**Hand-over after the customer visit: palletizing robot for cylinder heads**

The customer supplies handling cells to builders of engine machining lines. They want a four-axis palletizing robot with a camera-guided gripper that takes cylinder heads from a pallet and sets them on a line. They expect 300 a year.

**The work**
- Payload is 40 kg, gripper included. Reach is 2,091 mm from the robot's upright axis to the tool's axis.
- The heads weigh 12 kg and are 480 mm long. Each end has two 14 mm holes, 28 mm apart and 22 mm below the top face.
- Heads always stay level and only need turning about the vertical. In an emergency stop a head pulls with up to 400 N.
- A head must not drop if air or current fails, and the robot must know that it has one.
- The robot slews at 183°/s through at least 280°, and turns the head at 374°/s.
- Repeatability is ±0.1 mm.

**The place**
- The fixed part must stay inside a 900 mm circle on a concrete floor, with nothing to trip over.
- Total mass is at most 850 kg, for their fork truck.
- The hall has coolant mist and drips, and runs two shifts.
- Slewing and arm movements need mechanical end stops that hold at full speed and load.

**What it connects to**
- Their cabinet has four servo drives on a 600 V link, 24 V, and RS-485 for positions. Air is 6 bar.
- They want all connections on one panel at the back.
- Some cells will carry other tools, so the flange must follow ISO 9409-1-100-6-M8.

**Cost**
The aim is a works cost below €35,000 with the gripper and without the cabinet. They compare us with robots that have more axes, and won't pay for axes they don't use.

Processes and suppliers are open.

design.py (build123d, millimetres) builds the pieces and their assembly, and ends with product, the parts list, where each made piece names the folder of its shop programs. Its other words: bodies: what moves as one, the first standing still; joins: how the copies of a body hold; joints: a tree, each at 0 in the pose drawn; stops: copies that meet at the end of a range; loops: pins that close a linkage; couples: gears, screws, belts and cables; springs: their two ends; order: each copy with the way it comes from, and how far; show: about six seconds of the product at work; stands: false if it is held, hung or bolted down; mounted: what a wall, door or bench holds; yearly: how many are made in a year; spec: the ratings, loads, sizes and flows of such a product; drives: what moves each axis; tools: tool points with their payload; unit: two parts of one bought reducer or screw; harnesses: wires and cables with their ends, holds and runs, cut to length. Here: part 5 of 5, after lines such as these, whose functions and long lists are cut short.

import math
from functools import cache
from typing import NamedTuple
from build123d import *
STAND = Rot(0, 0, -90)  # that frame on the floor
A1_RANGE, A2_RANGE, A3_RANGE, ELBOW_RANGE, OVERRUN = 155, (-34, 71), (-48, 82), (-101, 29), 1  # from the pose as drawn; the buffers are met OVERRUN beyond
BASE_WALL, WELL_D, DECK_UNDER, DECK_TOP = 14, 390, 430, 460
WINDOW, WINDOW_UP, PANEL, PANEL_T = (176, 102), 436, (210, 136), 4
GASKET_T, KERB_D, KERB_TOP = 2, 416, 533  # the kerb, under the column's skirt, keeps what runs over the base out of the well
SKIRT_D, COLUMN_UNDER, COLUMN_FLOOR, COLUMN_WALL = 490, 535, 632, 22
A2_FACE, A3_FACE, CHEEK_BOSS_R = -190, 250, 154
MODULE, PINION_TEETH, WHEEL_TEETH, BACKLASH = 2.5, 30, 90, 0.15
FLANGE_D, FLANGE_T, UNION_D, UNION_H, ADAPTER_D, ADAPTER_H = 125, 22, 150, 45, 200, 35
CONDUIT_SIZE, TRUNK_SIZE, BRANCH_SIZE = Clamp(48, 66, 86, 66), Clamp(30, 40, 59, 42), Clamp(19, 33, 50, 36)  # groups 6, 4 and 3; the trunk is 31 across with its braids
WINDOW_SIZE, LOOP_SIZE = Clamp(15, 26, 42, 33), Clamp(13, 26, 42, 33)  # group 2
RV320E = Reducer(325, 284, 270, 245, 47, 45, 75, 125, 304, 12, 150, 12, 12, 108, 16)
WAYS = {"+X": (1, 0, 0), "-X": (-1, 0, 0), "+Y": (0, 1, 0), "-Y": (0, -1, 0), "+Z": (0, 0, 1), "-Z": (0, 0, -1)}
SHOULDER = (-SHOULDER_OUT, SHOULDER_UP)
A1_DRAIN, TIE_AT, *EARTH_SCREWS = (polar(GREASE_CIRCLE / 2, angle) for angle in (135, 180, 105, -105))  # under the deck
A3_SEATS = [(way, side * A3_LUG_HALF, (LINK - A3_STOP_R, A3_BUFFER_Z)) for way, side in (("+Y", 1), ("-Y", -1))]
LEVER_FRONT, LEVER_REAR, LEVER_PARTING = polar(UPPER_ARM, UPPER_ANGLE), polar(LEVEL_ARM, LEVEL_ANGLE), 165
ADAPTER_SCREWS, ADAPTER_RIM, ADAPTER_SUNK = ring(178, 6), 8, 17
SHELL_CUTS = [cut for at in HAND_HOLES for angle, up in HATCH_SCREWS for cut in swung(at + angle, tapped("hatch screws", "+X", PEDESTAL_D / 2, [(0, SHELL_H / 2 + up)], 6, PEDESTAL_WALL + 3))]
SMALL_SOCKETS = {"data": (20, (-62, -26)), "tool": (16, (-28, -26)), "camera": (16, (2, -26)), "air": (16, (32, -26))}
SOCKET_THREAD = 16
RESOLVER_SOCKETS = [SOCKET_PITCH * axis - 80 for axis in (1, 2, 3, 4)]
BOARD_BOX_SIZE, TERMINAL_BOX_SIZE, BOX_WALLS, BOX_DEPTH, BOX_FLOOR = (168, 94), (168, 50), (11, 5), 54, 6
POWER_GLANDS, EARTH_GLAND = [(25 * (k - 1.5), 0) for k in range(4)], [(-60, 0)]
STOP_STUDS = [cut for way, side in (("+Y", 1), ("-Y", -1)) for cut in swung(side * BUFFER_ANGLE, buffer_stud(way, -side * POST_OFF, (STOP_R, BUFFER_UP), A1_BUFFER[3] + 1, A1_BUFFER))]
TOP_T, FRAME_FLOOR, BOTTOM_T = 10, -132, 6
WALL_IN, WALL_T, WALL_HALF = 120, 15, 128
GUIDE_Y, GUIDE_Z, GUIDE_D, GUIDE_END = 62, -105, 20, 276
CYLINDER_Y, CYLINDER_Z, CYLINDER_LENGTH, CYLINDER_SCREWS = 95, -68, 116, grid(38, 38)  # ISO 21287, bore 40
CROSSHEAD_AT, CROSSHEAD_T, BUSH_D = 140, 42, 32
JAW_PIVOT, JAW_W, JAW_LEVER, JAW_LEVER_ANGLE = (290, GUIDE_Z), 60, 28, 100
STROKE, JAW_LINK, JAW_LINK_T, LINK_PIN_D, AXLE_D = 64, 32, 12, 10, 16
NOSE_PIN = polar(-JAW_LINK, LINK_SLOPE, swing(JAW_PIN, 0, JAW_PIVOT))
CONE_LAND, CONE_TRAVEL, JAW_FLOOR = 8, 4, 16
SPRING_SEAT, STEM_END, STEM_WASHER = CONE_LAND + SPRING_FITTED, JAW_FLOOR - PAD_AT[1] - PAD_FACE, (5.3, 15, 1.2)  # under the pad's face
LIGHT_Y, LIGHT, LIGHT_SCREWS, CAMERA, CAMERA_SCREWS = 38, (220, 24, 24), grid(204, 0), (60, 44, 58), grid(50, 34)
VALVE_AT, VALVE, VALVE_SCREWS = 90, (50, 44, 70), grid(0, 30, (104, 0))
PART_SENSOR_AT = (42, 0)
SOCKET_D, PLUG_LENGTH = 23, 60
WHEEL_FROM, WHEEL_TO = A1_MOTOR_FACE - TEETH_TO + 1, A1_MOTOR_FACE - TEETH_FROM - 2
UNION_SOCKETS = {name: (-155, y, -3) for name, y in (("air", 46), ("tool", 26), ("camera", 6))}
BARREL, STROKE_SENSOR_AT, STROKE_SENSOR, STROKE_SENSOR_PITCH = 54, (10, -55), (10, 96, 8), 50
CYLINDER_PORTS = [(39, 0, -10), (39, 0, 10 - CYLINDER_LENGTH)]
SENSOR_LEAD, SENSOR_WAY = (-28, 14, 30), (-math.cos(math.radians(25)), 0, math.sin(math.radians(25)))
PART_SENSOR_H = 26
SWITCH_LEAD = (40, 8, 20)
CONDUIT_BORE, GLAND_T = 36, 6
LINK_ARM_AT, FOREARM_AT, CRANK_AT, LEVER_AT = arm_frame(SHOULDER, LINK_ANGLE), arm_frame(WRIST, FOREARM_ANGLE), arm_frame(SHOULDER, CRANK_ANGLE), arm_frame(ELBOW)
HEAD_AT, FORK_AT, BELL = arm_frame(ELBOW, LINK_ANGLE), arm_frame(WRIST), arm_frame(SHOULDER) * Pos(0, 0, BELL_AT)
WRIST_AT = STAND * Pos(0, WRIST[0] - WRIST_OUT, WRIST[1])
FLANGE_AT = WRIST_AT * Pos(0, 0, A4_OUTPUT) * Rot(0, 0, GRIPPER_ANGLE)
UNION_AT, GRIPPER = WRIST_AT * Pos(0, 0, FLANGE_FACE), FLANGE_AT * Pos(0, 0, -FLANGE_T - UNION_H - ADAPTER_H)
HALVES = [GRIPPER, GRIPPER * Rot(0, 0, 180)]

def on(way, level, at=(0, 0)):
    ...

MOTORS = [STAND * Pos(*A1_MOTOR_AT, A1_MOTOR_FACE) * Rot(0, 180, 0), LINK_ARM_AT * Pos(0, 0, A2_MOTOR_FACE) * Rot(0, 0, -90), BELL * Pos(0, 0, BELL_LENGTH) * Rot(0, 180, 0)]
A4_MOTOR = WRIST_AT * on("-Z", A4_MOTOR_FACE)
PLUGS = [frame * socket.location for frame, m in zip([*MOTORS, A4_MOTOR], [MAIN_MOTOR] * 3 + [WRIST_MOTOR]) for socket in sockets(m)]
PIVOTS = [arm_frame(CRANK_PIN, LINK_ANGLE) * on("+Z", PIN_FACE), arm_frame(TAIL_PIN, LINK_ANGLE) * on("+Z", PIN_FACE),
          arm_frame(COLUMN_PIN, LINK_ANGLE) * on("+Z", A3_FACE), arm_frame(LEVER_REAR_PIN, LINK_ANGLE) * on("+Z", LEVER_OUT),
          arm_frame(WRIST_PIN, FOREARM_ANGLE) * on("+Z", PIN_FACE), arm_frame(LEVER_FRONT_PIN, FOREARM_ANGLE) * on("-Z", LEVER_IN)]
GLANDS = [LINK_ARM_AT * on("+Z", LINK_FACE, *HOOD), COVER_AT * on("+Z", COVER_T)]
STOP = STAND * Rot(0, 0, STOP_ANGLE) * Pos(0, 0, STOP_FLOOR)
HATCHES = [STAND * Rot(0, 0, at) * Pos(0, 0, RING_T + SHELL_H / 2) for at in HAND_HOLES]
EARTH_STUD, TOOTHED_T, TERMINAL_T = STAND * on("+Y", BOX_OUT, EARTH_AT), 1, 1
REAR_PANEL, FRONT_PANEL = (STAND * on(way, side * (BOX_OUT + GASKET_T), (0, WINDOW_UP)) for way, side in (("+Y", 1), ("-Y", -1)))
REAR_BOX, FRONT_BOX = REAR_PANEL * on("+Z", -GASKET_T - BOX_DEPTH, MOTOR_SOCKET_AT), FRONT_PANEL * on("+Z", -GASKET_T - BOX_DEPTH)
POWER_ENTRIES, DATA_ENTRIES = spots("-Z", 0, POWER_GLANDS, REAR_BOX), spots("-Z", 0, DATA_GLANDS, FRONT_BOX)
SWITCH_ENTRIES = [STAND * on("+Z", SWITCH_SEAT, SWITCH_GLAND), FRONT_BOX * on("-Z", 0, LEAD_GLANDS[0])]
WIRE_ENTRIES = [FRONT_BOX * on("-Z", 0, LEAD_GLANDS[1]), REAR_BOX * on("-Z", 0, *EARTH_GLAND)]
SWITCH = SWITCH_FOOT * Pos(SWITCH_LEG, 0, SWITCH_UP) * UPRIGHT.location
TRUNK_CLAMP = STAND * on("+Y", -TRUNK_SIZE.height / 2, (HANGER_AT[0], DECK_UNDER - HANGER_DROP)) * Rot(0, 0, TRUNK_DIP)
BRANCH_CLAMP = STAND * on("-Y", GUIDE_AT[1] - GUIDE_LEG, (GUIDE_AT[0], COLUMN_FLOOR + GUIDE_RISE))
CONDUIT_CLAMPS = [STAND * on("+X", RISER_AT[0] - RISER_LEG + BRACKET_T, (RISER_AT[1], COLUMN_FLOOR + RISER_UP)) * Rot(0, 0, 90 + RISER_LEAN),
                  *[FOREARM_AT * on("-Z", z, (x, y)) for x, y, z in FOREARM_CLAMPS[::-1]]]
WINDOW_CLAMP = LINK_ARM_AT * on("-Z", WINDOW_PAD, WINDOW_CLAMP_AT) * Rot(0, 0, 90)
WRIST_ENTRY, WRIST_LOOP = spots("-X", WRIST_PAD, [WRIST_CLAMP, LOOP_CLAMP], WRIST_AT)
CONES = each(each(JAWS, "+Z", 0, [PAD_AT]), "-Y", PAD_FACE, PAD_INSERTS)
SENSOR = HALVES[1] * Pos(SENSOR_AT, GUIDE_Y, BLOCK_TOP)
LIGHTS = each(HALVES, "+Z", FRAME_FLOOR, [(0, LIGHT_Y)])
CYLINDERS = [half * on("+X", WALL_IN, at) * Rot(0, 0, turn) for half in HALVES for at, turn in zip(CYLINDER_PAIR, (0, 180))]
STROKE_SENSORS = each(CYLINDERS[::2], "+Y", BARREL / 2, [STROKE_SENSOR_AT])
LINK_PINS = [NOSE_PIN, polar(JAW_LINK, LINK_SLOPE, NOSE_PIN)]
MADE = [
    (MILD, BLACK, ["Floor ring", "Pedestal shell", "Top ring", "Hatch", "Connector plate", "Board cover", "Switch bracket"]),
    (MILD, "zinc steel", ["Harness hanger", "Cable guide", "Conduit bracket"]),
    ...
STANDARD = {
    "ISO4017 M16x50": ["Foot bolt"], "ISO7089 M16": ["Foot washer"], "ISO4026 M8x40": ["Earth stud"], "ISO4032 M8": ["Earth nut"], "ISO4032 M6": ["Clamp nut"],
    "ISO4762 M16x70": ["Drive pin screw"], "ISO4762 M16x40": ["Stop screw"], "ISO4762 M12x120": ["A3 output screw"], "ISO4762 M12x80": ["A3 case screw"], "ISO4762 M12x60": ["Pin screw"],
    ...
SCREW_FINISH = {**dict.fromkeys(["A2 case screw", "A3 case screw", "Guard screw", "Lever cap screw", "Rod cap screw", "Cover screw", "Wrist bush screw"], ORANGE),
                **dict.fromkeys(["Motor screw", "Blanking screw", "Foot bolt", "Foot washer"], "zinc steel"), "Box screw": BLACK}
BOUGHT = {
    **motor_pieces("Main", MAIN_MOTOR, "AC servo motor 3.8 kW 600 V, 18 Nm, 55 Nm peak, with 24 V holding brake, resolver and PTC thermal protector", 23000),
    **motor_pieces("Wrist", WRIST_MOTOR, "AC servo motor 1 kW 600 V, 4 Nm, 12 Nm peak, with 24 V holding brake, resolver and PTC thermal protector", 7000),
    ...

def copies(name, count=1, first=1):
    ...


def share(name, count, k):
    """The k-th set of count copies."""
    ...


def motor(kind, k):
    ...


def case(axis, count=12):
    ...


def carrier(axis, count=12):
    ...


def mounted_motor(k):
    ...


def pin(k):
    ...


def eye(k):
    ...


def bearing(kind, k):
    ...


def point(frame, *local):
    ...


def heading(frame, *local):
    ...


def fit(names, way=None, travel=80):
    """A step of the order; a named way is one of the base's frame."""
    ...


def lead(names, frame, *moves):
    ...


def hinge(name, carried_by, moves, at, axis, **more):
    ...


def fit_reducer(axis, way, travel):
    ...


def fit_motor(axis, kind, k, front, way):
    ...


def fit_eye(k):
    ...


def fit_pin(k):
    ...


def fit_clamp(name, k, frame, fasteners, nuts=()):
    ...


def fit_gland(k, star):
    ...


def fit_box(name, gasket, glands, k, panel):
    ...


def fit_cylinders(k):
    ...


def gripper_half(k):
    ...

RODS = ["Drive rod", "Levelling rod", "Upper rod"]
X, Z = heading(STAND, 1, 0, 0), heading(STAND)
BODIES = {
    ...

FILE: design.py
    "link arm": ["Link arm-1", *carrier("A2"), *mounted_motor(2), "Head cover-1", *copies("Cover screw", 4), *copies("Conduit gland", 4), *copies("Gland screw", 8), "Elbow shaft-1",
                 *copies("Elbow shaft screw", 8), "Root bearing inner-1", "Setting ring-1", "Elbow bearing inner-1", "Elbow spacer-1", "Lever bearing inner-1", "Elbow washer-1", *copies("Elbow washer screw", 3),
                 "Grease nipple-1", "Clamp ring-1", "Grease plug-8", *copies("Zeroing gauge", 2, 2), *copies("A3 buffer", 2), "Large cable star-2", "Small cable star-1", *copies("Window clamp", 2), *copies("Window clamp screw", 2)],
    "A2 rotor": ["Main motor rotor-2", "A2 input gear-1", "Draw bolt-1"],
    "crank": ["Crank-1", "Grease plug-4", *carrier("A3"), *pin(1)],
    "A3 rotor": ["Main motor rotor-3", "A3 input gear-1", "Draw bolt-2"],
    "forearm": ["Forearm-1", "Core plug-1", "Tail buffer-1", *copies("Tail buffer screw", 2), "Hub tube-1", "Root bearing outer-1", "Root seal ring-1", "Root seal-1", "Elbow bearing outer-1", "Seal ring-1", "Elbow seal-1",
                *copies("Seal ring screw", 12), *pin(2), *copies("Pivot bearing outer", 2, 5), *copies("Conduit clamp", 4, 3), *copies("Clamp screw", 4, 3), "Small cable star-2"],
    "lever": ["Elbow lever-1", "Lever bearing outer-1", "Lever cap-1", *copies("Lever cap screw", 6), "Zeroing plate-1", *copies("Zeroing plate screw", 6), *pin(4), *pin(6)],
    **{name.lower(): [f"{name}-1", *eye(2 * k + 1), *eye(2 * k + 2)] for k, name in enumerate(RODS)},
    "wrist": ["Wrist body-1", "Wrist shaft-1", "Wrist spacer-1", "Wrist bush-1", *copies("Wrist bush screw", 4), "Wrist shaft screw-1", "Blanking screw-1", *copies("Pivot bearing inner", 2, 5), *pin(5), *motor("Wrist", 1), "Wrist motor O-ring-1", *copies("Wrist motor screw", 4),
              *share("Motor plug", 2, 4), *case("A4"), "Grease plug-6", "Zeroing gauge-4", "Union stator-1", *copies("Stay screw", 2), *copies("Branch clamp", 2, 3),
              *copies("Loop clamp", 2), *copies("Small clamp screw", 4)],
    "A4 rotor": ["Wrist motor rotor-1", "A4 input gear-1", "Wrist draw bolt-1"],
    "gripper": ["Tool flange-1", "Grease plug-9", *carrier("A4", 6), *[name for piece, count in {
        "Tool dowel": 3, "Union rotor": 1, "Gripper adapter": 1, "Tool screw": 6, "Adapter screw": 6, "Top plate": 1, "Bottom plate": 1, "End wall": 2, "Top plate screw": 6, "Bottom plate screw": 6,
        "Post": 4, "Post stud": 4, "Post cap": 4, "Gripper foot": 4, "Guide rod": 2, "Rod set screw": 4, "Cylinder barrel": 4, "Cylinder screw": 16, "Right pivot block": 2, "Left pivot block": 2, "Block screw": 4,
        "Jaw axle": 2, "Valve terminal": 1, "Valve screw": 2, "Camera": 1, "Lens": 1, "Light bar": 2, "Camera screw": 8, "Jaw sensor": 1, "Sensor screw": 2,
        "Wall dowel": 8, "Bridge": 2, "Lubricant plug": 8, "Bridge screw": 8, "Stroke sensor": 2, "Stroke sensor screw": 4, "Part sensor": 1, "Part sensor nut": 1}.items() for name in copies(piece, count)]],
    **{f"crosshead {k}": [f"Crosshead-{k}", f"Pusher-{k}", *share("Pusher screw", 2, k), *share("Cylinder piston", 2, k), *share("Piston screw", 2, k), f"Link pin-{2 * k - 1}", *share("Ball bush", 2, k)] for k in (1, 2)},
    **{f"jaw link {k}": [f"Jaw link-{k}", *share("Link bush", 2, k)] for k in (1, 2)},
    **{f"jaw {k}": [f"Jaw-{k}", f"Jaw pad-{k}", f"Link pin-{2 * k}", *share("Axle bush", 2, k), *share("Pad screw", 2, k)] + share("Cone spring", 2, k) for k in (1, 2)},
    **{f"cone {k}": [f"Pad insert-{k}", f"Cone washer-{k}", f"Cone screw-{k}"] for k in (1, 2, 3, 4)},
}
# The controller, and behind it A3's buffers, keep the forearm between 15 and 145 degrees from the line of the link arm (A3 - A2 within ELBOW_RANGE),
# so that the driving parallelogram never folds flat; the ranges of A2 and A3 stand here each by itself
# The crank has a buffer of its own at its lower end, and clears A1's motor over that buffer's whole stroke; at its upper end it has 3 degrees to spare.
# The rods pull beside A2's main bearing and tilt it with 5.0 kN m at most at A3's rated torque and 11.6 at its peak; it bears 7.0, and 14.1 for a moment.
JOINTS = [
    hinge("A1", "base", "column", [0, 0, COLUMN_UNDER], Z, range=[-A1_RANGE, A1_RANGE]),
    hinge("A2", "column", "link arm", point(STAND, A2_FACE, *SHOULDER), X, range=list(A2_RANGE), after={"A3": -10}),
    hinge("A3", "column", "crank", point(STAND, A3_FACE, *SHOULDER), X, range=list(A3_RANGE), after={"A2": 53}),
    hinge("elbow", "link arm", "forearm", point(LEVER_AT), X),
    hinge("lever pivot", "link arm", "lever", point(LEVER_AT, 0, 0, LEVER_PARTING), X),
    hinge("wrist pivot", "forearm", "wrist", point(FORK_AT), X),
    hinge("A4", "wrist", "gripper", point(FLANGE_AT), Z, range=[-350, 350]),
    *[hinge(f"{name.lower()} pin", host, name.lower(), point(PIVOTS[2 * k], 0, 0, 20), X) for k, (name, host) in enumerate(zip(RODS, ("crank", "column", "wrist")))],
    hinge("A1 gear", "column", "A1 gear", [0, 0, WHEEL_FROM], Z),
    hinge("A1 rotor", "column", "A1 rotor", point(MOTORS[0]), Z),
    hinge("A2 rotor", "link arm", "A2 rotor", point(MOTORS[1]), X),
    hinge("A3 rotor", "column", "A3 rotor", point(MOTORS[2]), X),
    hinge("A4 rotor", "wrist", "A4 rotor", point(A4_MOTOR), Z),
    *[joint for k, half in enumerate(HALVES, 1) for joint in (
        {"name": f"grip {k}", "type": "slide", "on": "gripper", "moves": f"crosshead {k}", "at": point(half, CROSSHEAD_AT, 0, GUIDE_Z), "axis": heading(half, 1, 0, 0), "range": [0, STROKE]},
        hinge(f"jaw link {k}", f"crosshead {k}", f"jaw link {k}", point(half, NOSE_PIN[0], 0, NOSE_PIN[1]), heading(half, 0, 1, 0)),
        hinge(f"jaw {k}", "gripper", f"jaw {k}", point(half, JAW_PIVOT[0], 0, JAW_PIVOT[1]), heading(half, 0, 1, 0)))],
    *[{"name": f"cone {k}", "type": "slide", "on": f"jaw {(k + 1) // 2}", "moves": f"cone {k}", "at": point(cone), "axis": heading(cone, 0, 0, -1), "range": [0, CONE_TRAVEL]} for k, cone in enumerate(CONES, 1)],
]
ROBOT_STEPS = [
    fit("Base-1"), fit(["Stop block-1", "Switch bracket-1", "Switch gland-1"], "+Z"), fit([*copies("Stop screw", 2), *copies("Switch bracket screw", 2)], "+Z"),
    fit("Earth stud-1", "+Y"), *[fit(f"Earth {name}-{k}", "+Y") for k in (1, 2) for name in ("washer", "nut")],
    {"group": "turntable", "steps": [fit("Column-1"), fit("Upper tube seal-1", "-Z", 100), *fit_reducer("A1", "-Z", 100), fit(copies("A1 case screw", 12), "-Z")]},
    fit("@turntable", "+Z", 160), fit(copies("A1 output screw", 12), "-Z"), fit("Cable tube-1", "-Z", 320), fit([*copies("Tube screw", 4), "Tube liner-2", "Grease plug-7"], "-Z"), fit("Tube liner-1", "+Z", 520),

    fit(["Harness hanger-1", "Tie mount-1", *copies("Earth screw washer", 2)], "-Z", 100), fit([*copies("Hanger screw", 3), *copies("Earth screw", 2)], "-Z"),
    *[fit(f"A1 buffer-{k}", heading(STOP * cut.places[0]), 20) for k, cut in enumerate(STOP_STUDS, 1)], lead("Zeroing gauge-1", STAND, (0, 0, 20), (-40, 0, 0)), fit("Reference switch-1", "-Y"), fit(copies("Switch screw", 2), "+Y", 20),
    fit(["Cable guide-1", "A3 buffer-3", *copies("Grease plug", 2)], "+Z", 520), fit(copies("Bracket screw", 2), "+Z"),
    {"group": "A1 motor", "steps": [fit([*motor("Main", 1), "Main motor rotor-1"]), fit("Main motor O-ring-1", "-Z"), fit("Pinion-1", "-Z"), fit("Pinion washer-1", "-Z"), fit("Pinion screw-1", "-Z")]},
    fit("@A1 motor", "+Z", 120), fit(share("Motor screw", 4, 1), "+Z", 240),
    {"group": "crank", "steps": [fit("Crank-1"), fit("Grease plug-4", "-X", 140)]},
    *fit_reducer("A3", "+X", 80), lead("@crank", STAND, (-80, 0, 0), (0, 0, 400)), fit(copies("A3 output screw", 12), "+X", 130), fit("Motor bell-1", "+X", 120),
    fit(copies("A3 case washer", 12), "+X", 110), fit(copies("A3 case screw", 12), "+X", 110),
    *fit_motor("A3", "Main", 3, "-X", "+X"), fit(share("Motor screw", 4, 3), "+X", 240), fit("Grease plug-10", "-Z", 40), fit(["Grease plug-3", "Grease plug-5"], "-Y", 20),
    fit("Motor guard-1", "-Z", 100), fit(copies("Guard screw", 2), "+Y", 30), fit(copies("Guard screw", 2, 3), "-Y", 30),
    *fit_reducer("A2", "-X", 60), fit(copies("A2 case screw", RV320E.case_count), "-X", 100), fit(copies("A2 buffer", 2), "+Z"),
    {"group": "link arm", "steps": [fit("Link arm-1"), fit(copies("Zeroing gauge", 2, 2), "-X"), fit("Grease plug-8", heading(LINK_ARM_AT, -1, 0, 0)),
                                    *[fit(f"A3 buffer-{k}", heading(LINK_ARM_AT * on(*place))) for k, place in enumerate(A3_SEATS, 1)]]},
    fit("@link arm", "-X"), fit("Clamp ring-1", "-X", 240), fit(copies("A2 output screw", 12), "-X", 240), *fit_motor("A2", "Main", 2, "+X", "-X"), fit(share("Motor screw", 4, 2), "-X", 240),
    fit("Elbow shaft-1", "+X", 100), fit(copies("Elbow shaft screw", 8), "+X", 100),
    {"group": "forearm", "steps": [
        fit("Forearm-1"), fit(bearing("Pivot", 5), "-X"), fit("Wrist spacer-1", "+X", 100), fit(bearing("Pivot", 6), "+X"), fit("Core plug-1", "-X"),
        fit("Hub tube-1", "-X", 320), fit(bearing("Root", 1), "-X"), fit("Root seal ring-1", "-X"), fit(["Root seal-1", *copies("Seal ring screw", 6)], "-X"),
        fit("Tail buffer-1", heading(FOREARM_AT, 0, 1, 0)), fit(copies("Tail buffer screw", 2), heading(FOREARM_AT, 0, 1, 0))]},
    fit(["Setting ring-1", "Grease nipple-1"], "+X", 140), fit("@forearm", "+X", 450), fit(bearing("Elbow", 1), "+X", 140), fit("Seal ring-1", "+X", 120),
    fit(["Elbow seal-1", *copies("Seal ring screw", 6, 7)], "+X", 120), fit("Elbow spacer-1", "+X", 120),
    {"group": "wrist", "steps": [
        fit("Wrist body-1"), *fit_reducer("A4", "-Z", 100), fit(copies("A4 case screw", 12), "-Z"), fit("Tool flange-1", "-Z"), fit([*copies("A4 output screw", 6), "Tool dowel-1"], "-Z"),
        *fit_motor("A4", "Wrist", 1, "-Z", "+Z"), fit(copies("Wrist motor screw", 4), "+Z", 240), fit("Grease plug-6", "-Y"), fit("Grease plug-9", heading(FLANGE_AT, -1, 0, 0)), fit("Zeroing gauge-4", "+X")]},
    fit("@wrist", "-Y", 160), fit("Wrist shaft-1", "+X", 220), fit("Wrist bush-1", "-X"), fit(copies("Wrist bush screw", 4), "-X"), fit("Wrist shaft screw-1", "-X"), fit("Blanking screw-1", "+X"),
    {"group": "lever", "steps": [
        fit("Upper rod-1"), *fit_eye(5), *fit_eye(6), fit("Elbow lever-1", "+X"), *fit_pin(6),
        fit(bearing("Lever", 1), "+X"), fit("Zeroing plate-1", "+X"), fit(copies("Zeroing plate screw", 6), "+X")]},
    fit("@lever", "+X", 100), fit("Elbow washer-1", "+X"), fit(copies("Elbow washer screw", 3), "+X"), fit("Lever cap-1", "+X"), fit(copies("Lever cap screw", 6), "+X"), *fit_pin(5),
    *[step for k, name in enumerate(RODS[:2], 1) for step in (
        {"group": name, "steps": [fit(f"{name}-1"), *fit_eye(2 * k - 1), *fit_eye(2 * k)]},
        fit(f"@{name}", heading(STAND, 0, 0.8, 0.6), 160), *fit_pin(2 * k - 1), *fit_pin(2 * k))],
    {"group": "union", "steps": [fit(["Union rotor-1", "Union stator-1"]), fit("Tool dowel-2", "-Z")]}, fit("@union", "-Z", 120), fit(copies("Stay screw", 2), "-X"),
    {"group": "adapter", "steps": [fit("Gripper adapter-1"), fit("Tool dowel-3", "+Z")]}, fit("@adapter", "-Z"), fit(copies("Tool screw", 6), "-Z", 100),
    {"group": "gripper", "steps": [
        fit("Bottom plate-1"), *fit_cylinders(1), *fit_cylinders(2), fit([*copies("Post", 4), *copies("Light bar", 2), "Camera-1", "Part sensor-1"], "+Z"),
        fit([*copies("Bottom plate screw", 6), *copies("Gripper foot", 4), *copies("Camera screw", 8), "Lens-1", "Part sensor nut-1"], "-Z"), fit(copies("Guide rod", 2), heading(GRIPPER, 1, 0, 0), 470), fit(copies("Rod set screw", 4), "-Z"),
        *gripper_half(1), *gripper_half(2), fit("Jaw sensor-1", "+Z"), fit(copies("Sensor screw", 2), "+Z"),
        {"group": "lid", "steps": [fit("Top plate-1"), fit("Valve terminal-1", "-Z"), fit(copies("Valve screw", 2), "+Z")]},
        fit("@lid", "+Z", 100), fit([*copies("Top plate screw", 6), *copies("Post stud", 4)], "+Z"), fit(copies("Post cap", 4), "+Z")]},
    fit("@gripper", "-Z"), *[lead(f"Adapter screw-{k}", GRIPPER, (0, 0, 20), (x, y, 0)) for k, (x, y) in enumerate(ADAPTER_SCREWS, 1)],
    # The harness is laid, plugs first, into open clamps and through the open link arm; its boxes hang out of the base's windows. Then its way is shut, from the wrist down.
    fit("Trunk clamp-1", "-Z"), fit("Branch clamp-1", "+Z"), fit(["Conduit clamp-3", "Conduit clamp-5", "Branch clamp-3", "Window clamp-1", "Loop clamp-1"], "-X"),
    *[fit(f"Motor plug-{k}", heading(frame), 20) for k, frame in enumerate(PLUGS, 1)], fit("Small cable star-2", "-X"),
    fit(["Conduit clamp-4", "Conduit clamp-6", "Branch clamp-4", "Window clamp-2", "Loop clamp-2"], "-X"), fit([*copies("Clamp screw", 4, 3), *copies("Small clamp screw", 4), *copies("Window clamp screw", 2)], "-X"),
    fit("Head cover-1", "-X"), fit(copies("Cover screw", 4), "-X"), *fit_gland(2, "Small cable star-1"), *fit_gland(1, "Large cable star-2"),
    # The riser's clamp is shut on the harness above the saddle, and lowered with it.
    {"group": "riser", "steps": [fit("Conduit bracket-1"), *[fit(name, "+X") for name in ("Conduit clamp-1", "Large cable star-1", "Conduit clamp-2", copies("Clamp screw", 2))], fit(copies("Clamp nut", 2, 3), "-X")]},
    lead("@riser", STAND, (0, 0, 20), (6, 0, 0), (0, 0, 500)), lead(copies("Bracket screw", 2, 3), STAND, (0, 0, 120), (0, -70, 0), (0, 0, 420)),
    fit("Branch clamp-2", "+X"), fit(copies("Clamp bolt", 2, 3), "+Y", 160), lead(copies("Clamp nut", 2, 5), STAND, (0, -16, 0), (200, 0, 0)),
    # Each panel is wired outside the base with its box slid back along the cables; the open trunk clamp gives the slack.
    {"group": "sockets", "steps": [fit("Connector plate-1"), fit(["Motor socket-1", "Data socket-1", "Tool socket-1", "Camera socket-1", "Air socket-1"], "+Y"),
                                   fit(["Data socket nut-1", *copies("Socket nut", 3)], "-Y"), fit(copies("Socket screw", 4), "+Y"),
                                   *fit_box("Terminal box", "Rear gasket-1", [*copies("Power gland", 4), "Wire gland-2"], 1, REAR_PANEL)]},
    fit("@sockets", "+Y", 100), fit(copies("Panel screw", 4), "+Y"),
    {"group": "board", "steps": [fit("Board cover-1"), fit(copies("Standoff", 6), "-Y"), fit("Resolver board-1", "+Y"), fit(copies("Board screw", 6), "+Y"),
                                 *fit_box("Board box", "Front gasket-1", [*copies("Data gland", 5), "Switch gland-2", "Wire gland-1"], 2, FRONT_PANEL)]},
    fit("@board", "-Y", 100), fit(copies("Panel screw", 4, 5), "-Y"),
    *fit_clamp("Trunk clamp", 1, TRUNK_CLAMP, copies("Clamp bolt", 2), copies("Clamp nut", 2)),
]
ORDER = [
    fit("Floor ring-1"), fit("Pedestal shell-1", "+Z"), fit("Top ring-1", "+Z"), fit(["Foot dowel-1", "Diamond dowel-1"], "+Z"),
    {"group": "robot", "steps": ROBOT_STEPS}, fit("@robot", "+Z", 340),
    *[lead(share(name, 4, k), STAND, (0, 0, 60), (side * 400, 0, 0)) for name in ("Foot washer", "Foot bolt") for k, side in ((1, 1), (2, -1))],
    *[fit(f"Hatch-{k}", heading(frame, 1, 0, 0)) for k, frame in enumerate(HATCHES, 1)], *[fit(f"Hatch screw-{k}", heading(STAND * cut.places[0])) for k, cut in enumerate(SHELL_CUTS, 1)],
]

# ======== Wiring
# The controller stands in a cabinet of its own, and all cables end at the base's rear panel.
#   600 V link: four inverters; a main motor draws 8 A rated, 12 A at stall and 36 A for 0.3 s.
#     Motor socket: U, V, W and brake of each motor on five pins of its six, in a screened cable of its own; earth cores and screens on the earth rail.
#   24 V 4 A, brakes: one output of the cabinet for each, 0.9 A (wrist 0.6 A), on the two brake cores of the motor's cable.
#   24 V 0.5 A, logic: data socket to J5 of the resolver board, with RS-485. The board makes 5 V and 3.3 V, reads resolvers and
#     thermistors at J1-J4, and the reference switch at J6. Each resolver cable's screen ends on pin 9, and J7 takes the screens to the base.
#   24 V 2 A, tool, fused in the cabinet: tool socket (IO-Link, class B), through the slip ring to the valve terminal, which feeds both coils of the valve,
#     both lights and the sensors. The robot lifts only when both stroke sensors and the jaw sensor say locked and the part sensor sees the head.
#   48 V PoE, 3 W: camera socket, through the slip ring to the camera. Air, 6 bar: through the rotary union to the valve and the four cylinders.
#   Stop: the buttons on pendant and cabinet cut the inverters' torque and the brake supply on two channels, and the brakes close;
#     the valve stays as it was, and the toggles keep the jaws shut. The robot has no fan.
#   Earth: 16 mm2 from the cabinet goes between the two nuts of the stud in the base; 2.5 mm2 joins the base to the motor socket's earth rail,
#     and from there a core in each motor's cable earths column, link arm and wrist. The faces under stud and earth screws are bare.
DATA_PINS, SWITCH_PINS = ["+24V", "GND", "RS485_A", "RS485_B"], ["+24V", "GND", "REF"]
TOOL_PINS, M12_COLOURS = ["TOOL_24V", "VALVE_24V", "TOOL_0V", "IO_LINK", "VALVE_0V"], ["brown", "white", "blue", "black", "grey"]  # IEC 61076-2-101, A-coded
COLOURS = ["brown", "blue", "black", "white", "grey", "pink", "red", "violet", "silver"]
MOTOR_HOUSINGS = [*copies("Main motor housing", 3), "Wrist motor housing-1"]


def resolver_pins(axis):
    return ["EXC_P", "EXC_N", f"SIN{axis}_P", f"SIN{axis}_N", f"COS{axis}_P", f"COS{axis}_N", f"PTC{axis}", "GND", "SCREEN"]


def end(copy, by, frame, at, out, **more):
    return {"on": copy, "by": by, "at": point(frame, *at), "out": heading(frame, *(WAYS[out] if isinstance(out, str) else out)), **more}


def clamped(copy, frame, size):
    return {"by": copy, "at": point(frame, 0, 0, size.height / 2), "along": heading(frame, 1, 0, 0)}


def sealed(copy, frame):
    return {"by": copy, "at": point(frame, 0, 0, 8), "along": heading(frame)}


def led(frame, *points):
    return [point(frame, *p) for p in points]


def cable(kind, start, stop, nets, amps, colours=COLOURS):
    return {"kind": kind, "from": start, "to": stop, "cores": [[net, str(k + 1), str(k + 1), colours[k], amps] for k, net in enumerate(nets)]}


def motor_pins(axis):
    """U, V and W in the socket's first row, and the brake beside them in the second."""
    return [str(3 * axis + k) for k in (-2, -1, 0, 10, 11)]


def terminals(gland, pins):
    return end("Motor socket-1", "screw", REAR_BOX, (*gland, SOCKET_BACK), "-Z", pins={name: point(REAR_BOX, *SOCKET_PINS[name], SOCKET_BACK) for name in pins}, after="Rear gasket-1")


def plugged(number, **more):
    return {"board": "Resolver board-1", "ref": f"J{number}", "fitted_in_place": True, "after": "Front gasket-1", **more}


def motor_cable(axis, size, amps, brake):
    """The third contact of an M23 power plug is its leading earth."""
    pins = motor_pins(axis)
    cores = [(f"U{axis}", pins[0], "brown", amps), (f"V{axis}", pins[1], "black", amps), ("PE", f"PE{axis}", "green-yellow", 0),
             (f"BRAKE{axis}_P", pins[3], "red", brake), (f"BRAKE{axis}_N", pins[4], "blue", brake), (f"W{axis}", pins[2], "grey", amps)]
    return {"kind": f"6x{size} screened robot cable 600 V", "from": f"drive {axis}", "to": f"m{axis}", "cores": [[net, socket_pin, str(k), *rest] for k, (net, socket_pin, *rest) in enumerate(cores, 1)]}


def earthed(k, out):
    return end(f"Earth screw-{k}", "ring M6", STAND, (*EARTH_SCREWS[k - 1], DECK_UNDER - TOOTHED_T), out, row=heading(STAND, 0, 0, -1))


def hose(start, stop, d=6):
    return {"kind": "PU hose 6x4" if d == 6 else "PU hose 4x2.5", "d": d, "from": start, "to": stop}


CONDUIT, KEYED = f"conduit {CONDUIT_BORE}", "labelled by axis and cut to length"
SOCKET_PINS = {**{str(k + 1): (6.7 * (k % 12 - 5.5), 12 * (k // 12) - 2) for k in range(24)}, **{f"PE{k}": (20 * (k - 2.5), -13) for k in range(5)}}
SOCKET_BACK = BOX_DEPTH + GASKET_T + PANEL_T - 14
# A1's travel is taken by a loop 1.2 m long, at 130 degrees a metre. It hangs into the pedestal, and is tied up inside the base until the robot stands there.
A1_LOOP = [(205, 285), (212, 170), (110, 68), (8, 170), (0, 420), (0, 630)]
ARM_HARNESS = {
    "name": "Arm", "after": "Loop clamp-1",
    "ends": {
        **{f"drive {axis}": terminals(gland, [*motor_pins(axis), f"PE{axis}"]) for axis, gland in enumerate(POWER_GLANDS, 1)},
        **{name: end(f"{name.title()} socket-1", by, REAR_PANEL, (*SMALL_SOCKETS[name][1], PANEL_T - SOCKET_THREAD), "-Z") for name, by in (("tool", "lead"), ("camera", "lead"), ("air", "fitting"))},
        **{f"j{axis}": plugged(axis, keyed=KEYED) for axis in (1, 2, 3, 4)},
        **{f"{'mr'[k % 2]}{k // 2 + 1}": end(MOTOR_HOUSINGS[k // 2], ("M23 6", "M23 12")[k % 2], frame, (0, 0, PLUG_LENGTH), "+Z", drawn=f"Motor plug-{k + 1}", keyed=KEYED) for k, frame in enumerate(PLUGS)},
        **{f"union {name}": end("Union stator-1", by, UNION_AT, UNION_SOCKETS[name], "+Z") for name, by in (("tool", "M12 5"), ("camera", "M12 8"), ("air", "fitting"))},
    },
    "holds": {
        **{f"{kind.lower()} {axis}": sealed(f"{kind} gland-{axis}", frames[axis - 1]) for kind, frames in (("Power", POWER_ENTRIES), ("Data", DATA_ENTRIES)) for axis in (1, 2, 3, 4)},
        "motors": {"at": point(STAND, 22, 135, 394), "along": heading(STAND, 0.3, -1, 0)},
        "trunk": clamped("Trunk clamp-2", TRUNK_CLAMP, TRUNK_SIZE),
        "branch": clamped("Branch clamp-2", BRANCH_CLAMP, BRANCH_SIZE),
        "guard": {"tie": "Motor guard-1", "at": point(STAND, 400, -66, 800), "along": X},
        "window": clamped("Window clamp-2", WINDOW_CLAMP, WINDOW_SIZE),
        "wrist": clamped("Branch clamp-4", WRIST_ENTRY, BRANCH_SIZE),
        # At riser, hood, head and lower the holder grips the conduit, and its cable star the cables.
        **{name: clamped(f"Conduit clamp-{2 * k + 2}", CONDUIT_CLAMPS[k], CONDUIT_SIZE) for k, name in enumerate(("riser", "upper", "lower"))},
        **{name: {"by": f"Conduit gland-{2 * k + 2}", "at": point(GLANDS[k], 0, 0, 12), "along": X} for k, name in enumerate(("hood", "head"))},
        "loop": clamped("Loop clamp-2", WRIST_LOOP, LOOP_SIZE),
    },
    "runs": [
        *[[f"drive {axis}", tail, f"power {axis}", length, "motors"] for axis, tail, length in ((1, 52, 160), (2, 52, 150), (3, 52, 145), (4, 53, 150))],
        {"via": ["motors", 210, *led(STAND, (48, 66, 392), (88, 12, 392)), "trunk"], "cover": "ties"},
        *[[name, 440, *led(STAND, (x, 275, 456), (x * 0.8 + 18, 225, 430), (x / 2 + 55, 170, 410), (x / 4 + 80, 75, 396), (102, 16, 392)), "trunk"] for name, (_, (x, _)) in list(SMALL_SOCKETS.items())[1:]],
        *[[f"j{axis}", 47, f"data {axis}", 380 - 10 * axis, *led(STAND, (x * 0.8 + 6, -205, 406), (10 * axis + 5, -140, 394), (3 * axis + 52, -70, 392), (92, -12, 392)), "trunk"] for axis, x in enumerate(RESOLVER_SOCKETS, 1)],
        {"via": ["trunk", 1235, *led(STAND, *[(x + 6, 17, z) for x, z in A1_LOOP], (30, 30, 715), (75, 72, 748)), "branch"], "cover": "braid"},
        ["branch", 420, *led(STAND, (225, 125, 745), (215, 215, 800), (120, 235, 858)), "m1"],
        ["branch", 460, *led(STAND, (235, 125, 750), (228, 215, 825), (120, 238, 892)), "r1"],
        ["branch", 330, *led(STAND, (250, 62, 748), (320, -25, 785)), "guard"],
        ["guard", 355, *led(STAND, (470, -45, 830), (525, -20, 920), (580, -35, 975)), "m3"],
        ["guard", 355, *led(STAND, (485, -55, 825), (560, -40, 915), (620, -55, 975)), "r3"],
        {"via": ["trunk", 1245, *led(STAND, *[(x, -15, z) for x, z in A1_LOOP], (0, -45, 745)), "riser"], "cover": "braid"},
        {"via": ["riser", 630, *led(STAND, (5, -187, 953), (-20, -230, 1116), (-100, -230, 1230)), "hood"], "cover": CONDUIT},
        {"via": ["hood", 430, *led(LINK_ARM_AT, (345, 0, -335), (260, -15, -375), (185, -25, -420), (172, -15, -485), (178, 25, -520)), "window"], "cover": "braid"},
        *[["window", length, *led(LINK_ARM_AT, (186, 150, z), (130, out, z), (74, 150, z)), name] for name, z, out, length in (("m2", -525, 270, 450), ("r2", -545, 215, 330))],
        {"via": ["hood", 690, *led(LINK_ARM_AT, (400, 0, -365), (520, 0, -385), (700, 0, -325), (810, 0, -335)), "head"], "cover": "ties"},
        {"via": ["head", 880, *led(FOREARM_AT, (810, -5, -545), (680, -20, -540), (590, -20, -390), (510, 0, -210)), "upper", 188, "lower"], "cover": CONDUIT},
        {"via": ["lower", 400, *led(FORK_AT, (10, 5, -170)), "wrist"], "cover": "braid"},
        *[["wrist", length, f"union {name}"] for name, length in (("air", 200), ("tool", 165), ("camera", 180))],
        ["wrist", 160, "loop"],
        {"via": ["loop", 320, *led(WRIST_AT, (-120, -165, -25), (-60, -225, 20), (-8, -200, 62)), "m4"], "cover": "blue sleeve"},
        {"via": ["loop", 360, *led(WRIST_AT, (-120, -175, -25), (-60, -240, 40), (-8, -205, 98)), "r4"], "cover": "blue sleeve"},
    ],
    "cables": [
        *[motor_cable(axis, 1.5, 8, 0.9) for axis in (1, 2, 3)], motor_cable(4, 0.75, 2.5, 0.6),
        *[cable("9x0.14 screened twisted-pair robot cable", f"j{axis}", f"r{axis}", resolver_pins(axis), 0.03) for axis in (1, 2, 3, 4)],  # four pairs and the drain wire
        cable("5x0.34 robot cable", "tool", "union tool", TOOL_PINS, 0.7, M12_COLOURS), {"kind": "Cat6 robot cable", "d": 6.5, "from": "camera", "to": "union camera", "amps": 0.1}, hose("air", "union air"),
    ],
}
EARTH_HARNESS = {
    "name": "Earth", "after": "Loop clamp-1",
    "ends": {"rail": terminals(*EARTH_GLAND, ["PE0"]), "earth": earthed(1, "+Y")},
    "holds": {"box": sealed("Wire gland-2", WIRE_ENTRIES[1])},
    "runs": [["rail", 57, "box", 280, *led(STAND, (-65, 215, 395), (-55, 175, 350), (-30, 140, 400)), "earth"]],
    "wires": [["PE", "rail.PE0", "earth.1", "2.5 mm2 green-yellow"]],
}
DATA_HARNESS = {
    "name": "Data", "after": "@sockets",
    "ends": {"socket": end("Data socket-1", "lead", REAR_PANEL, (*SMALL_SOCKETS["data"][1], PANEL_T - SOCKET_THREAD), "-Z"), "j5": plugged(5)},
    "holds": {"tie": {"tie": "Tie mount-1", "at": point(STAND, TIE_AT[0] - 14, 0, DECK_UNDER - 10.5), "along": heading(STAND, 0, 1, 0)}, "box": sealed("Data gland-5", DATA_ENTRIES[4])},
    "runs": [["socket", 420, *led(STAND, (-64, 275, 456), (-85, 215, 420), (-100, 150, 365), (-92, 70, 400)), "tie", 400, *led(STAND, (-80, -80, 390), (-20, -140, 345), (40, -205, 395)), "box", 47, "j5"]],
    "cables": [cable("4x0.25 screened twisted-pair cable", "socket", "j5", DATA_PINS, 0.2)],
}
SCREEN_HARNESS = {
    "name": "Screens", "after": "@sockets",
    "ends": {"j7": plugged(7), "earth": earthed(2, "-Y")},
    "holds": {"box": sealed("Wire gland-1", WIRE_ENTRIES[0])},
    "runs": [["j7", 44, "box", 270, *led(STAND, (-50, -220, 380), (-60, -180, 345), (-35, -140, 400)), "earth"]],
    "wires": [["SCREEN", "j7.1", "earth.1", "AWG16 600 V black"]],
}
SWITCH_HARNESS = {
    "name": "Reference switch", "after": "@sockets",
    "ends": {"switch": end("Reference switch-1", "lead", SWITCH, SWITCH_LEAD, "+X"), "j6": plugged(6)},
    "holds": {name: sealed(f"Switch gland-{k + 1}", SWITCH_ENTRIES[k]) for k, name in enumerate(("gland", "box"))},
    "runs": [["switch", 190, *led(STAND, (-76, -325, 650), (-48, -310, 610)), "gland", 260, *led(STAND, (-48, -288, 489), (-35, -245, 485), (15, -225, 460), (58, -228, 432)), "box", 51, "j6"]],
    "cables": [cable("3x0.25 cable", "switch", "j6", SWITCH_PINS, 0.01)],
}
CAMERA_HARNESS = {
    "name": "Camera", "after": "Tool screw-1",
    "ends": {"union": end("Union rotor-1", "lead", GRIPPER, (-14, 0, ADAPTER_H + 6), "-Z"), "camera": end("Camera-1", "RJ45", GRIPPER, (-14, 0, FRAME_FLOOR + CAMERA[2]), "+Z", after="@gripper")},
    "runs": [["union", 100, "camera"]],
    "cables": [{"kind": "Cat6", "d": 5.5, "from": "union", "to": "camera", "amps": 0.1}],
}
VALVE_BACK, VALVE_SIDE, VALVE_UNDER = VALVE_AT - VALVE[0] / 2, VALVE[1] / 2, -TOP_T - VALVE[2]
SENSOR_HARNESS = {
    "name": "Jaw sensor", "after": "@lid",
    "ends": {"valve": end("Valve terminal-1", "spring", GRIPPER, (80, -10, VALVE_UNDER), "-Z"), "sensor": end("Jaw sensor-1", "lead", SENSOR, SENSOR_LEAD, SENSOR_WAY)},
    "holds": {"tie": {"tie": "Guide rod-1", "at": point(GRIPPER, -45, 9 - GUIDE_Y, GUIDE_Z + 9), "along": heading(GRIPPER, 1, 0, 0)}},
    "runs": [["valve", 154, *led(GRIPPER, (60, -22, -101), (15, -50, -96)), "tie", 278, *led(GRIPPER, (-92, -42, -76), (-127, -20, -46), (-180, -36, -26), (-228, -70, -12)), "sensor"]],
    "cables": [cable("3x0.25 cable", "valve", "sensor", ["TOOL_24V", "TOOL_0V", "JAW"], 0.01)],
}


def valve_line(name, by, at, out, via, far, line):
    return {"name": name, "after": "Tool screw-1" if far["on"] == "Union rotor-1" else "@lid", "ends": {"valve": end("Valve terminal-1", by, GRIPPER, at, out), "far": far},
            "runs": [["valve", via[0], *led(GRIPPER, *via[1:]), "far"]], "cables": [line]}


def port(k, n):
    return end(f"Cylinder barrel-{k}", "fitting", CYLINDERS[k - 1], CYLINDER_PORTS[n], "+X")


def cylinder_hoses(side, near, far):
    """The four hoses to the two cylinders that lie back to back on one side of the valve."""
    back = lambda z: ((VALVE_BACK, side * 16, z), "-X")
    lines = [(f"Open {near}", (WALL_IN + CYLINDER_PORTS[0][2], side * VALVE_SIDE, CYLINDER_Z), (0, side, 0), [35], port(near, 0)),
             (f"Shut {near}", *back(CYLINDER_Z), [78], port(near, 1)),
             (f"Shut {far}", *back(-56), [106], port(far, 1)),
             (f"Open {far}", *back(-44), [200, (0, side * 22, -46), (-80, side * 32, -60)], port(far, 0))]
    return [valve_line(name, "fitting", *way, hose("valve", "far", 4)) for name, *way in lines]


HARNESSES = [
    ARM_HARNESS, EARTH_HARNESS, DATA_HARNESS, SCREEN_HARNESS, SWITCH_HARNESS, CAMERA_HARNESS, SENSOR_HARNESS,
    valve_line("Tool supply", "M8 5", (VALVE_BACK, -11, -26), "-X", [130, (5, -28, -32)], end("Union rotor-1", "lead", GRIPPER, (2, -11, ADAPTER_H + 6), "-Z"), cable("5x0.34 cable", "valve", "far", TOOL_PINS, 0.7, M12_COLOURS)),
    valve_line("Air supply", "fitting", (VALVE_BACK, 11, -26), "-X", [145, (12, 34, -24)], end("Union rotor-1", "fitting", GRIPPER, (10, 11, ADAPTER_H + 6), "-Z"), hose("valve", "far")),
    *cylinder_hoses(-1, 1, 4), *cylinder_hoses(1, 2, 3),
    *[valve_line(f"Light {k}", "spring", (78, side * VALVE_SIDE, -72), (0, side, 0), [120, (60, side * 50, -74), (20, side * 44, -80)],
                 end(f"Light bar-{k}", "lead", LIGHTS[k - 1], (0, 0, LIGHT[2]), "+Z"), cable("2x0.25 cable", "valve", "far", ["LIGHT", "VALVE_0V"], 0.25)) for k, side in ((1, 1), (2, -1))],
    *[valve_line(f"Stroke {k}", "spring", (84, side * VALVE_SIDE, -26), (0, side, 0), via, end(f"Stroke sensor-{k}", "lead", STROKE_SENSORS[k - 1], (STROKE_SENSOR[0] / 2, 42, 4), "+X"),
                 cable("4x0.14 cable", "valve", "far", ["TOOL_24V", "TOOL_0V", f"LOCKED{k}", f"OPEN{k}"], 0.015)) for k, side, via in ((1, -1, [95, (54, -54, -30)]), (2, 1, [135, (30, 56, -32)]))],
    valve_line("Part sensor", "spring", (VALVE_BACK, 0, -62), "-X", [56], end("Part sensor-1", "lead", GRIPPER, (*PART_SENSOR_AT, FRAME_FLOOR + PART_SENSOR_H), "+Z"),
               cable("3x0.14 cable", "valve", "far", ["TOOL_24V", "TOOL_0V", "PART"], 0.02)),
]

product = {
    "name": "Four-axis palletizing robot with camera-guided gripper",
    "yearly": 300,
    "pieces": {
        **{name: {"folder": name.lower().replace(" ", "_"), "material": material, "finish": finish} for material, finish, names in MADE for name in names},
        **{name: {"bought": size, **({"finish": SCREW_FINISH[name]} if name in SCREW_FINISH else {})} for size, names in STANDARD.items() for name in names},
        **BOUGHT,
    },
    "bodies": BODIES,
    "joins": [
        ["Pedestal shell-1", "Floor ring-1", "weld"], ["Pedestal shell-1", "Top ring-1", "weld"],
        *[[copy, host, "press"] for host, pressed in {
            "Top ring-1": ["Foot dowel-1", "Diamond dowel-1"], "Cable tube-1": copies("Tube liner", 2), "Board cover-1": copies("Standoff", 6), "A1 input gear-1": copies("Gear bearing outer", 2),
            "A1 reducer carrier-1": ["Lower tube seal-1"], "Column-1": ["Upper tube seal-1"], "Seal ring-1": ["Elbow seal-1"], "Root seal ring-1": ["Root seal-1"],
            "Tool flange-1": ["Tool dowel-1"], "Union rotor-1": ["Tool dowel-2"], "Gripper adapter-1": ["Tool dowel-3"], **{f"End wall-{k}": share("Wall dowel", 4, k) for k in (1, 2)},
            "Forearm-1": ["Root bearing outer-1", "Elbow bearing outer-1", *copies("Pivot bearing outer", 2, 5), "Core plug-1"], "Elbow lever-1": ["Lever bearing outer-1"],
            **{f"{name}-1": [eye(2 * k - 1)[0], eye(2 * k)[0]] for k, name in enumerate(RODS, 1)},
            **{f"Pusher-{k}": [f"Link pin-{2 * k - 1}"] for k in (1, 2)}, **{f"Jaw link-{k}": share("Link bush", 2, k) for k in (1, 2)}, **{f"Bridge-{k}": share("Lubricant plug", 4, k) for k in (1, 2)},
            **{f"Jaw-{k}": [*share("Axle bush", 2, k), f"Link pin-{2 * k}"] for k in (1, 2)}, **{f"Left pivot block-{k}": [f"Jaw axle-{k}"] for k in (1, 2)},
        }.items() for copy in pressed],
        ["Hub tube-1", "Forearm-1", "glue"], *[[bush, f"Crosshead-{k}", "glue"] for k in (1, 2) for bush in share("Ball bush", 2, k)],  # retaining compound
    ],
    "joints": JOINTS,
    "stops": [
        *[{"joint": f"grip {k}", "at": at, "between": [f"Cylinder piston-{2 * k}", f"Cylinder barrel-{2 * k}"]} for k in (1, 2) for at in (0, STROKE)],
        *[{"joint": f"cone {k}", "at": at, "between": [f"{moving}-{k}", f"{fixed}-{(k + 1) // 2}"]} for k in (1, 2, 3, 4) for at, moving, fixed in ((0, "Cone washer", "Jaw"), (CONE_TRAVEL, "Pad insert", "Jaw pad"))],
    ],
    "springs": [{"copy": f"Cone spring-{k}", "from": [f"jaw {(k + 1) // 2}", point(cone, 0, 0, -SPRING_SEAT)], "to": [f"cone {k}", point(cone, 0, 0, -CONE_LAND)]} for k, cone in enumerate(CONES, 1)],
    "loops": [
        *[{"between": [name.lower(), host], "at": point(PIVOTS[2 * k + 1], 0, 0, 20), "axis": X} for k, (name, host) in enumerate(zip(RODS, ("forearm", "lever", "lever")))],
        *[{"between": [f"jaw link {k}", f"jaw {k}"], "at": point(half, LINK_PINS[1][0], 0, LINK_PINS[1][1]), "axis": heading(half, 0, 1, 0)} for k, half in enumerate(HALVES, 1)],
    ],
    "couples": [
        {"follows": "A1 gear", "drive": "A1", "ratio": 34.86, "between": ["A1 input gear-1", "A1 reducer carrier-1"], "unit": True},
        {"follows": "A1 rotor", "drive": "A1 gear", "ratio": -WHEEL_TEETH / PINION_TEETH, "between": ["Pinion-1", "A1 input gear-1"]},
        *[{"follows": f"{axis} rotor", "drive": axis, "ratio": ratio, "between": [f"{axis} input gear-1", f"{axis} reducer carrier-1"], "unit": True} for axis, ratio in (("A2", 128), ("A3", 101), ("A4", 57))],
    ],
    # Within the controller's limits, weight and 40 kg at the flange ask at most 1320 N m of A2 and 650 N m of A3.
    "drives": [
        {"joint": "A1", "by": ["Main motor stator-1", "Main motor rotor-1"], "rated": 1500, "peak": 4500, "speed": 183, "brake": True},
        {"joint": "A2", "by": ["Main motor stator-2", "Main motor rotor-2"], "rated": 1568, "peak": 3920, "speed": 153, "brake": True},
        {"joint": "A3", "by": ["Main motor stator-3", "Main motor rotor-3"], "rated": 1450, "peak": 3920, "speed": 212, "brake": True},
        {"joint": "A4", "by": ["Wrist motor stator-1", "Wrist motor rotor-1"], "rated": 167, "peak": 412, "speed": 374, "brake": True},
        # The force is that of a pair of cylinders on one valve, of which one is named
        *[{"joint": f"grip {k}", "by": [f"Cylinder barrel-{2 * k}", f"Cylinder piston-{2 * k}"], "rated": 1350, "peak": 1500, "speed": 100} for k in (1, 2)],
    ],
    "tools": [{"on": "Tool flange-1", "at": point(UNION_AT), "payload_kg": 40}],
    "harnesses": HARNESSES,  # the air is led by their hoses
    "order": ORDER,
    "show": [
        {"light": True, "seconds": 0.4},
        {"move": {"A2": 28, "A3": 24, "A4": 20}, "seconds": 0.9},
        {"move": {"grip 1": STROKE, "grip 2": STROKE}, "seconds": 0.75},
        {"move": {"A2": -12, "A3": -22}, "seconds": 0.9},
        {"move": {"A1": 90, "A4": -160}, "seconds": 1.2},
        {"move": {"A2": 45, "A3": 10}, "seconds": 0.9},
        {"move": {"grip 1": 0, "grip 2": 0}, "seconds": 0.75},
        {"move": {"A1": 0, "A2": 0, "A3": 0, "A4": 0}, "seconds": 1.3},
    ],
    "stands": False,
    "mounted": ["Floor ring-1"],
    "spec": {"grams": 723000, "mates": [["Tool flange-1", "PCD 100"]]},
}
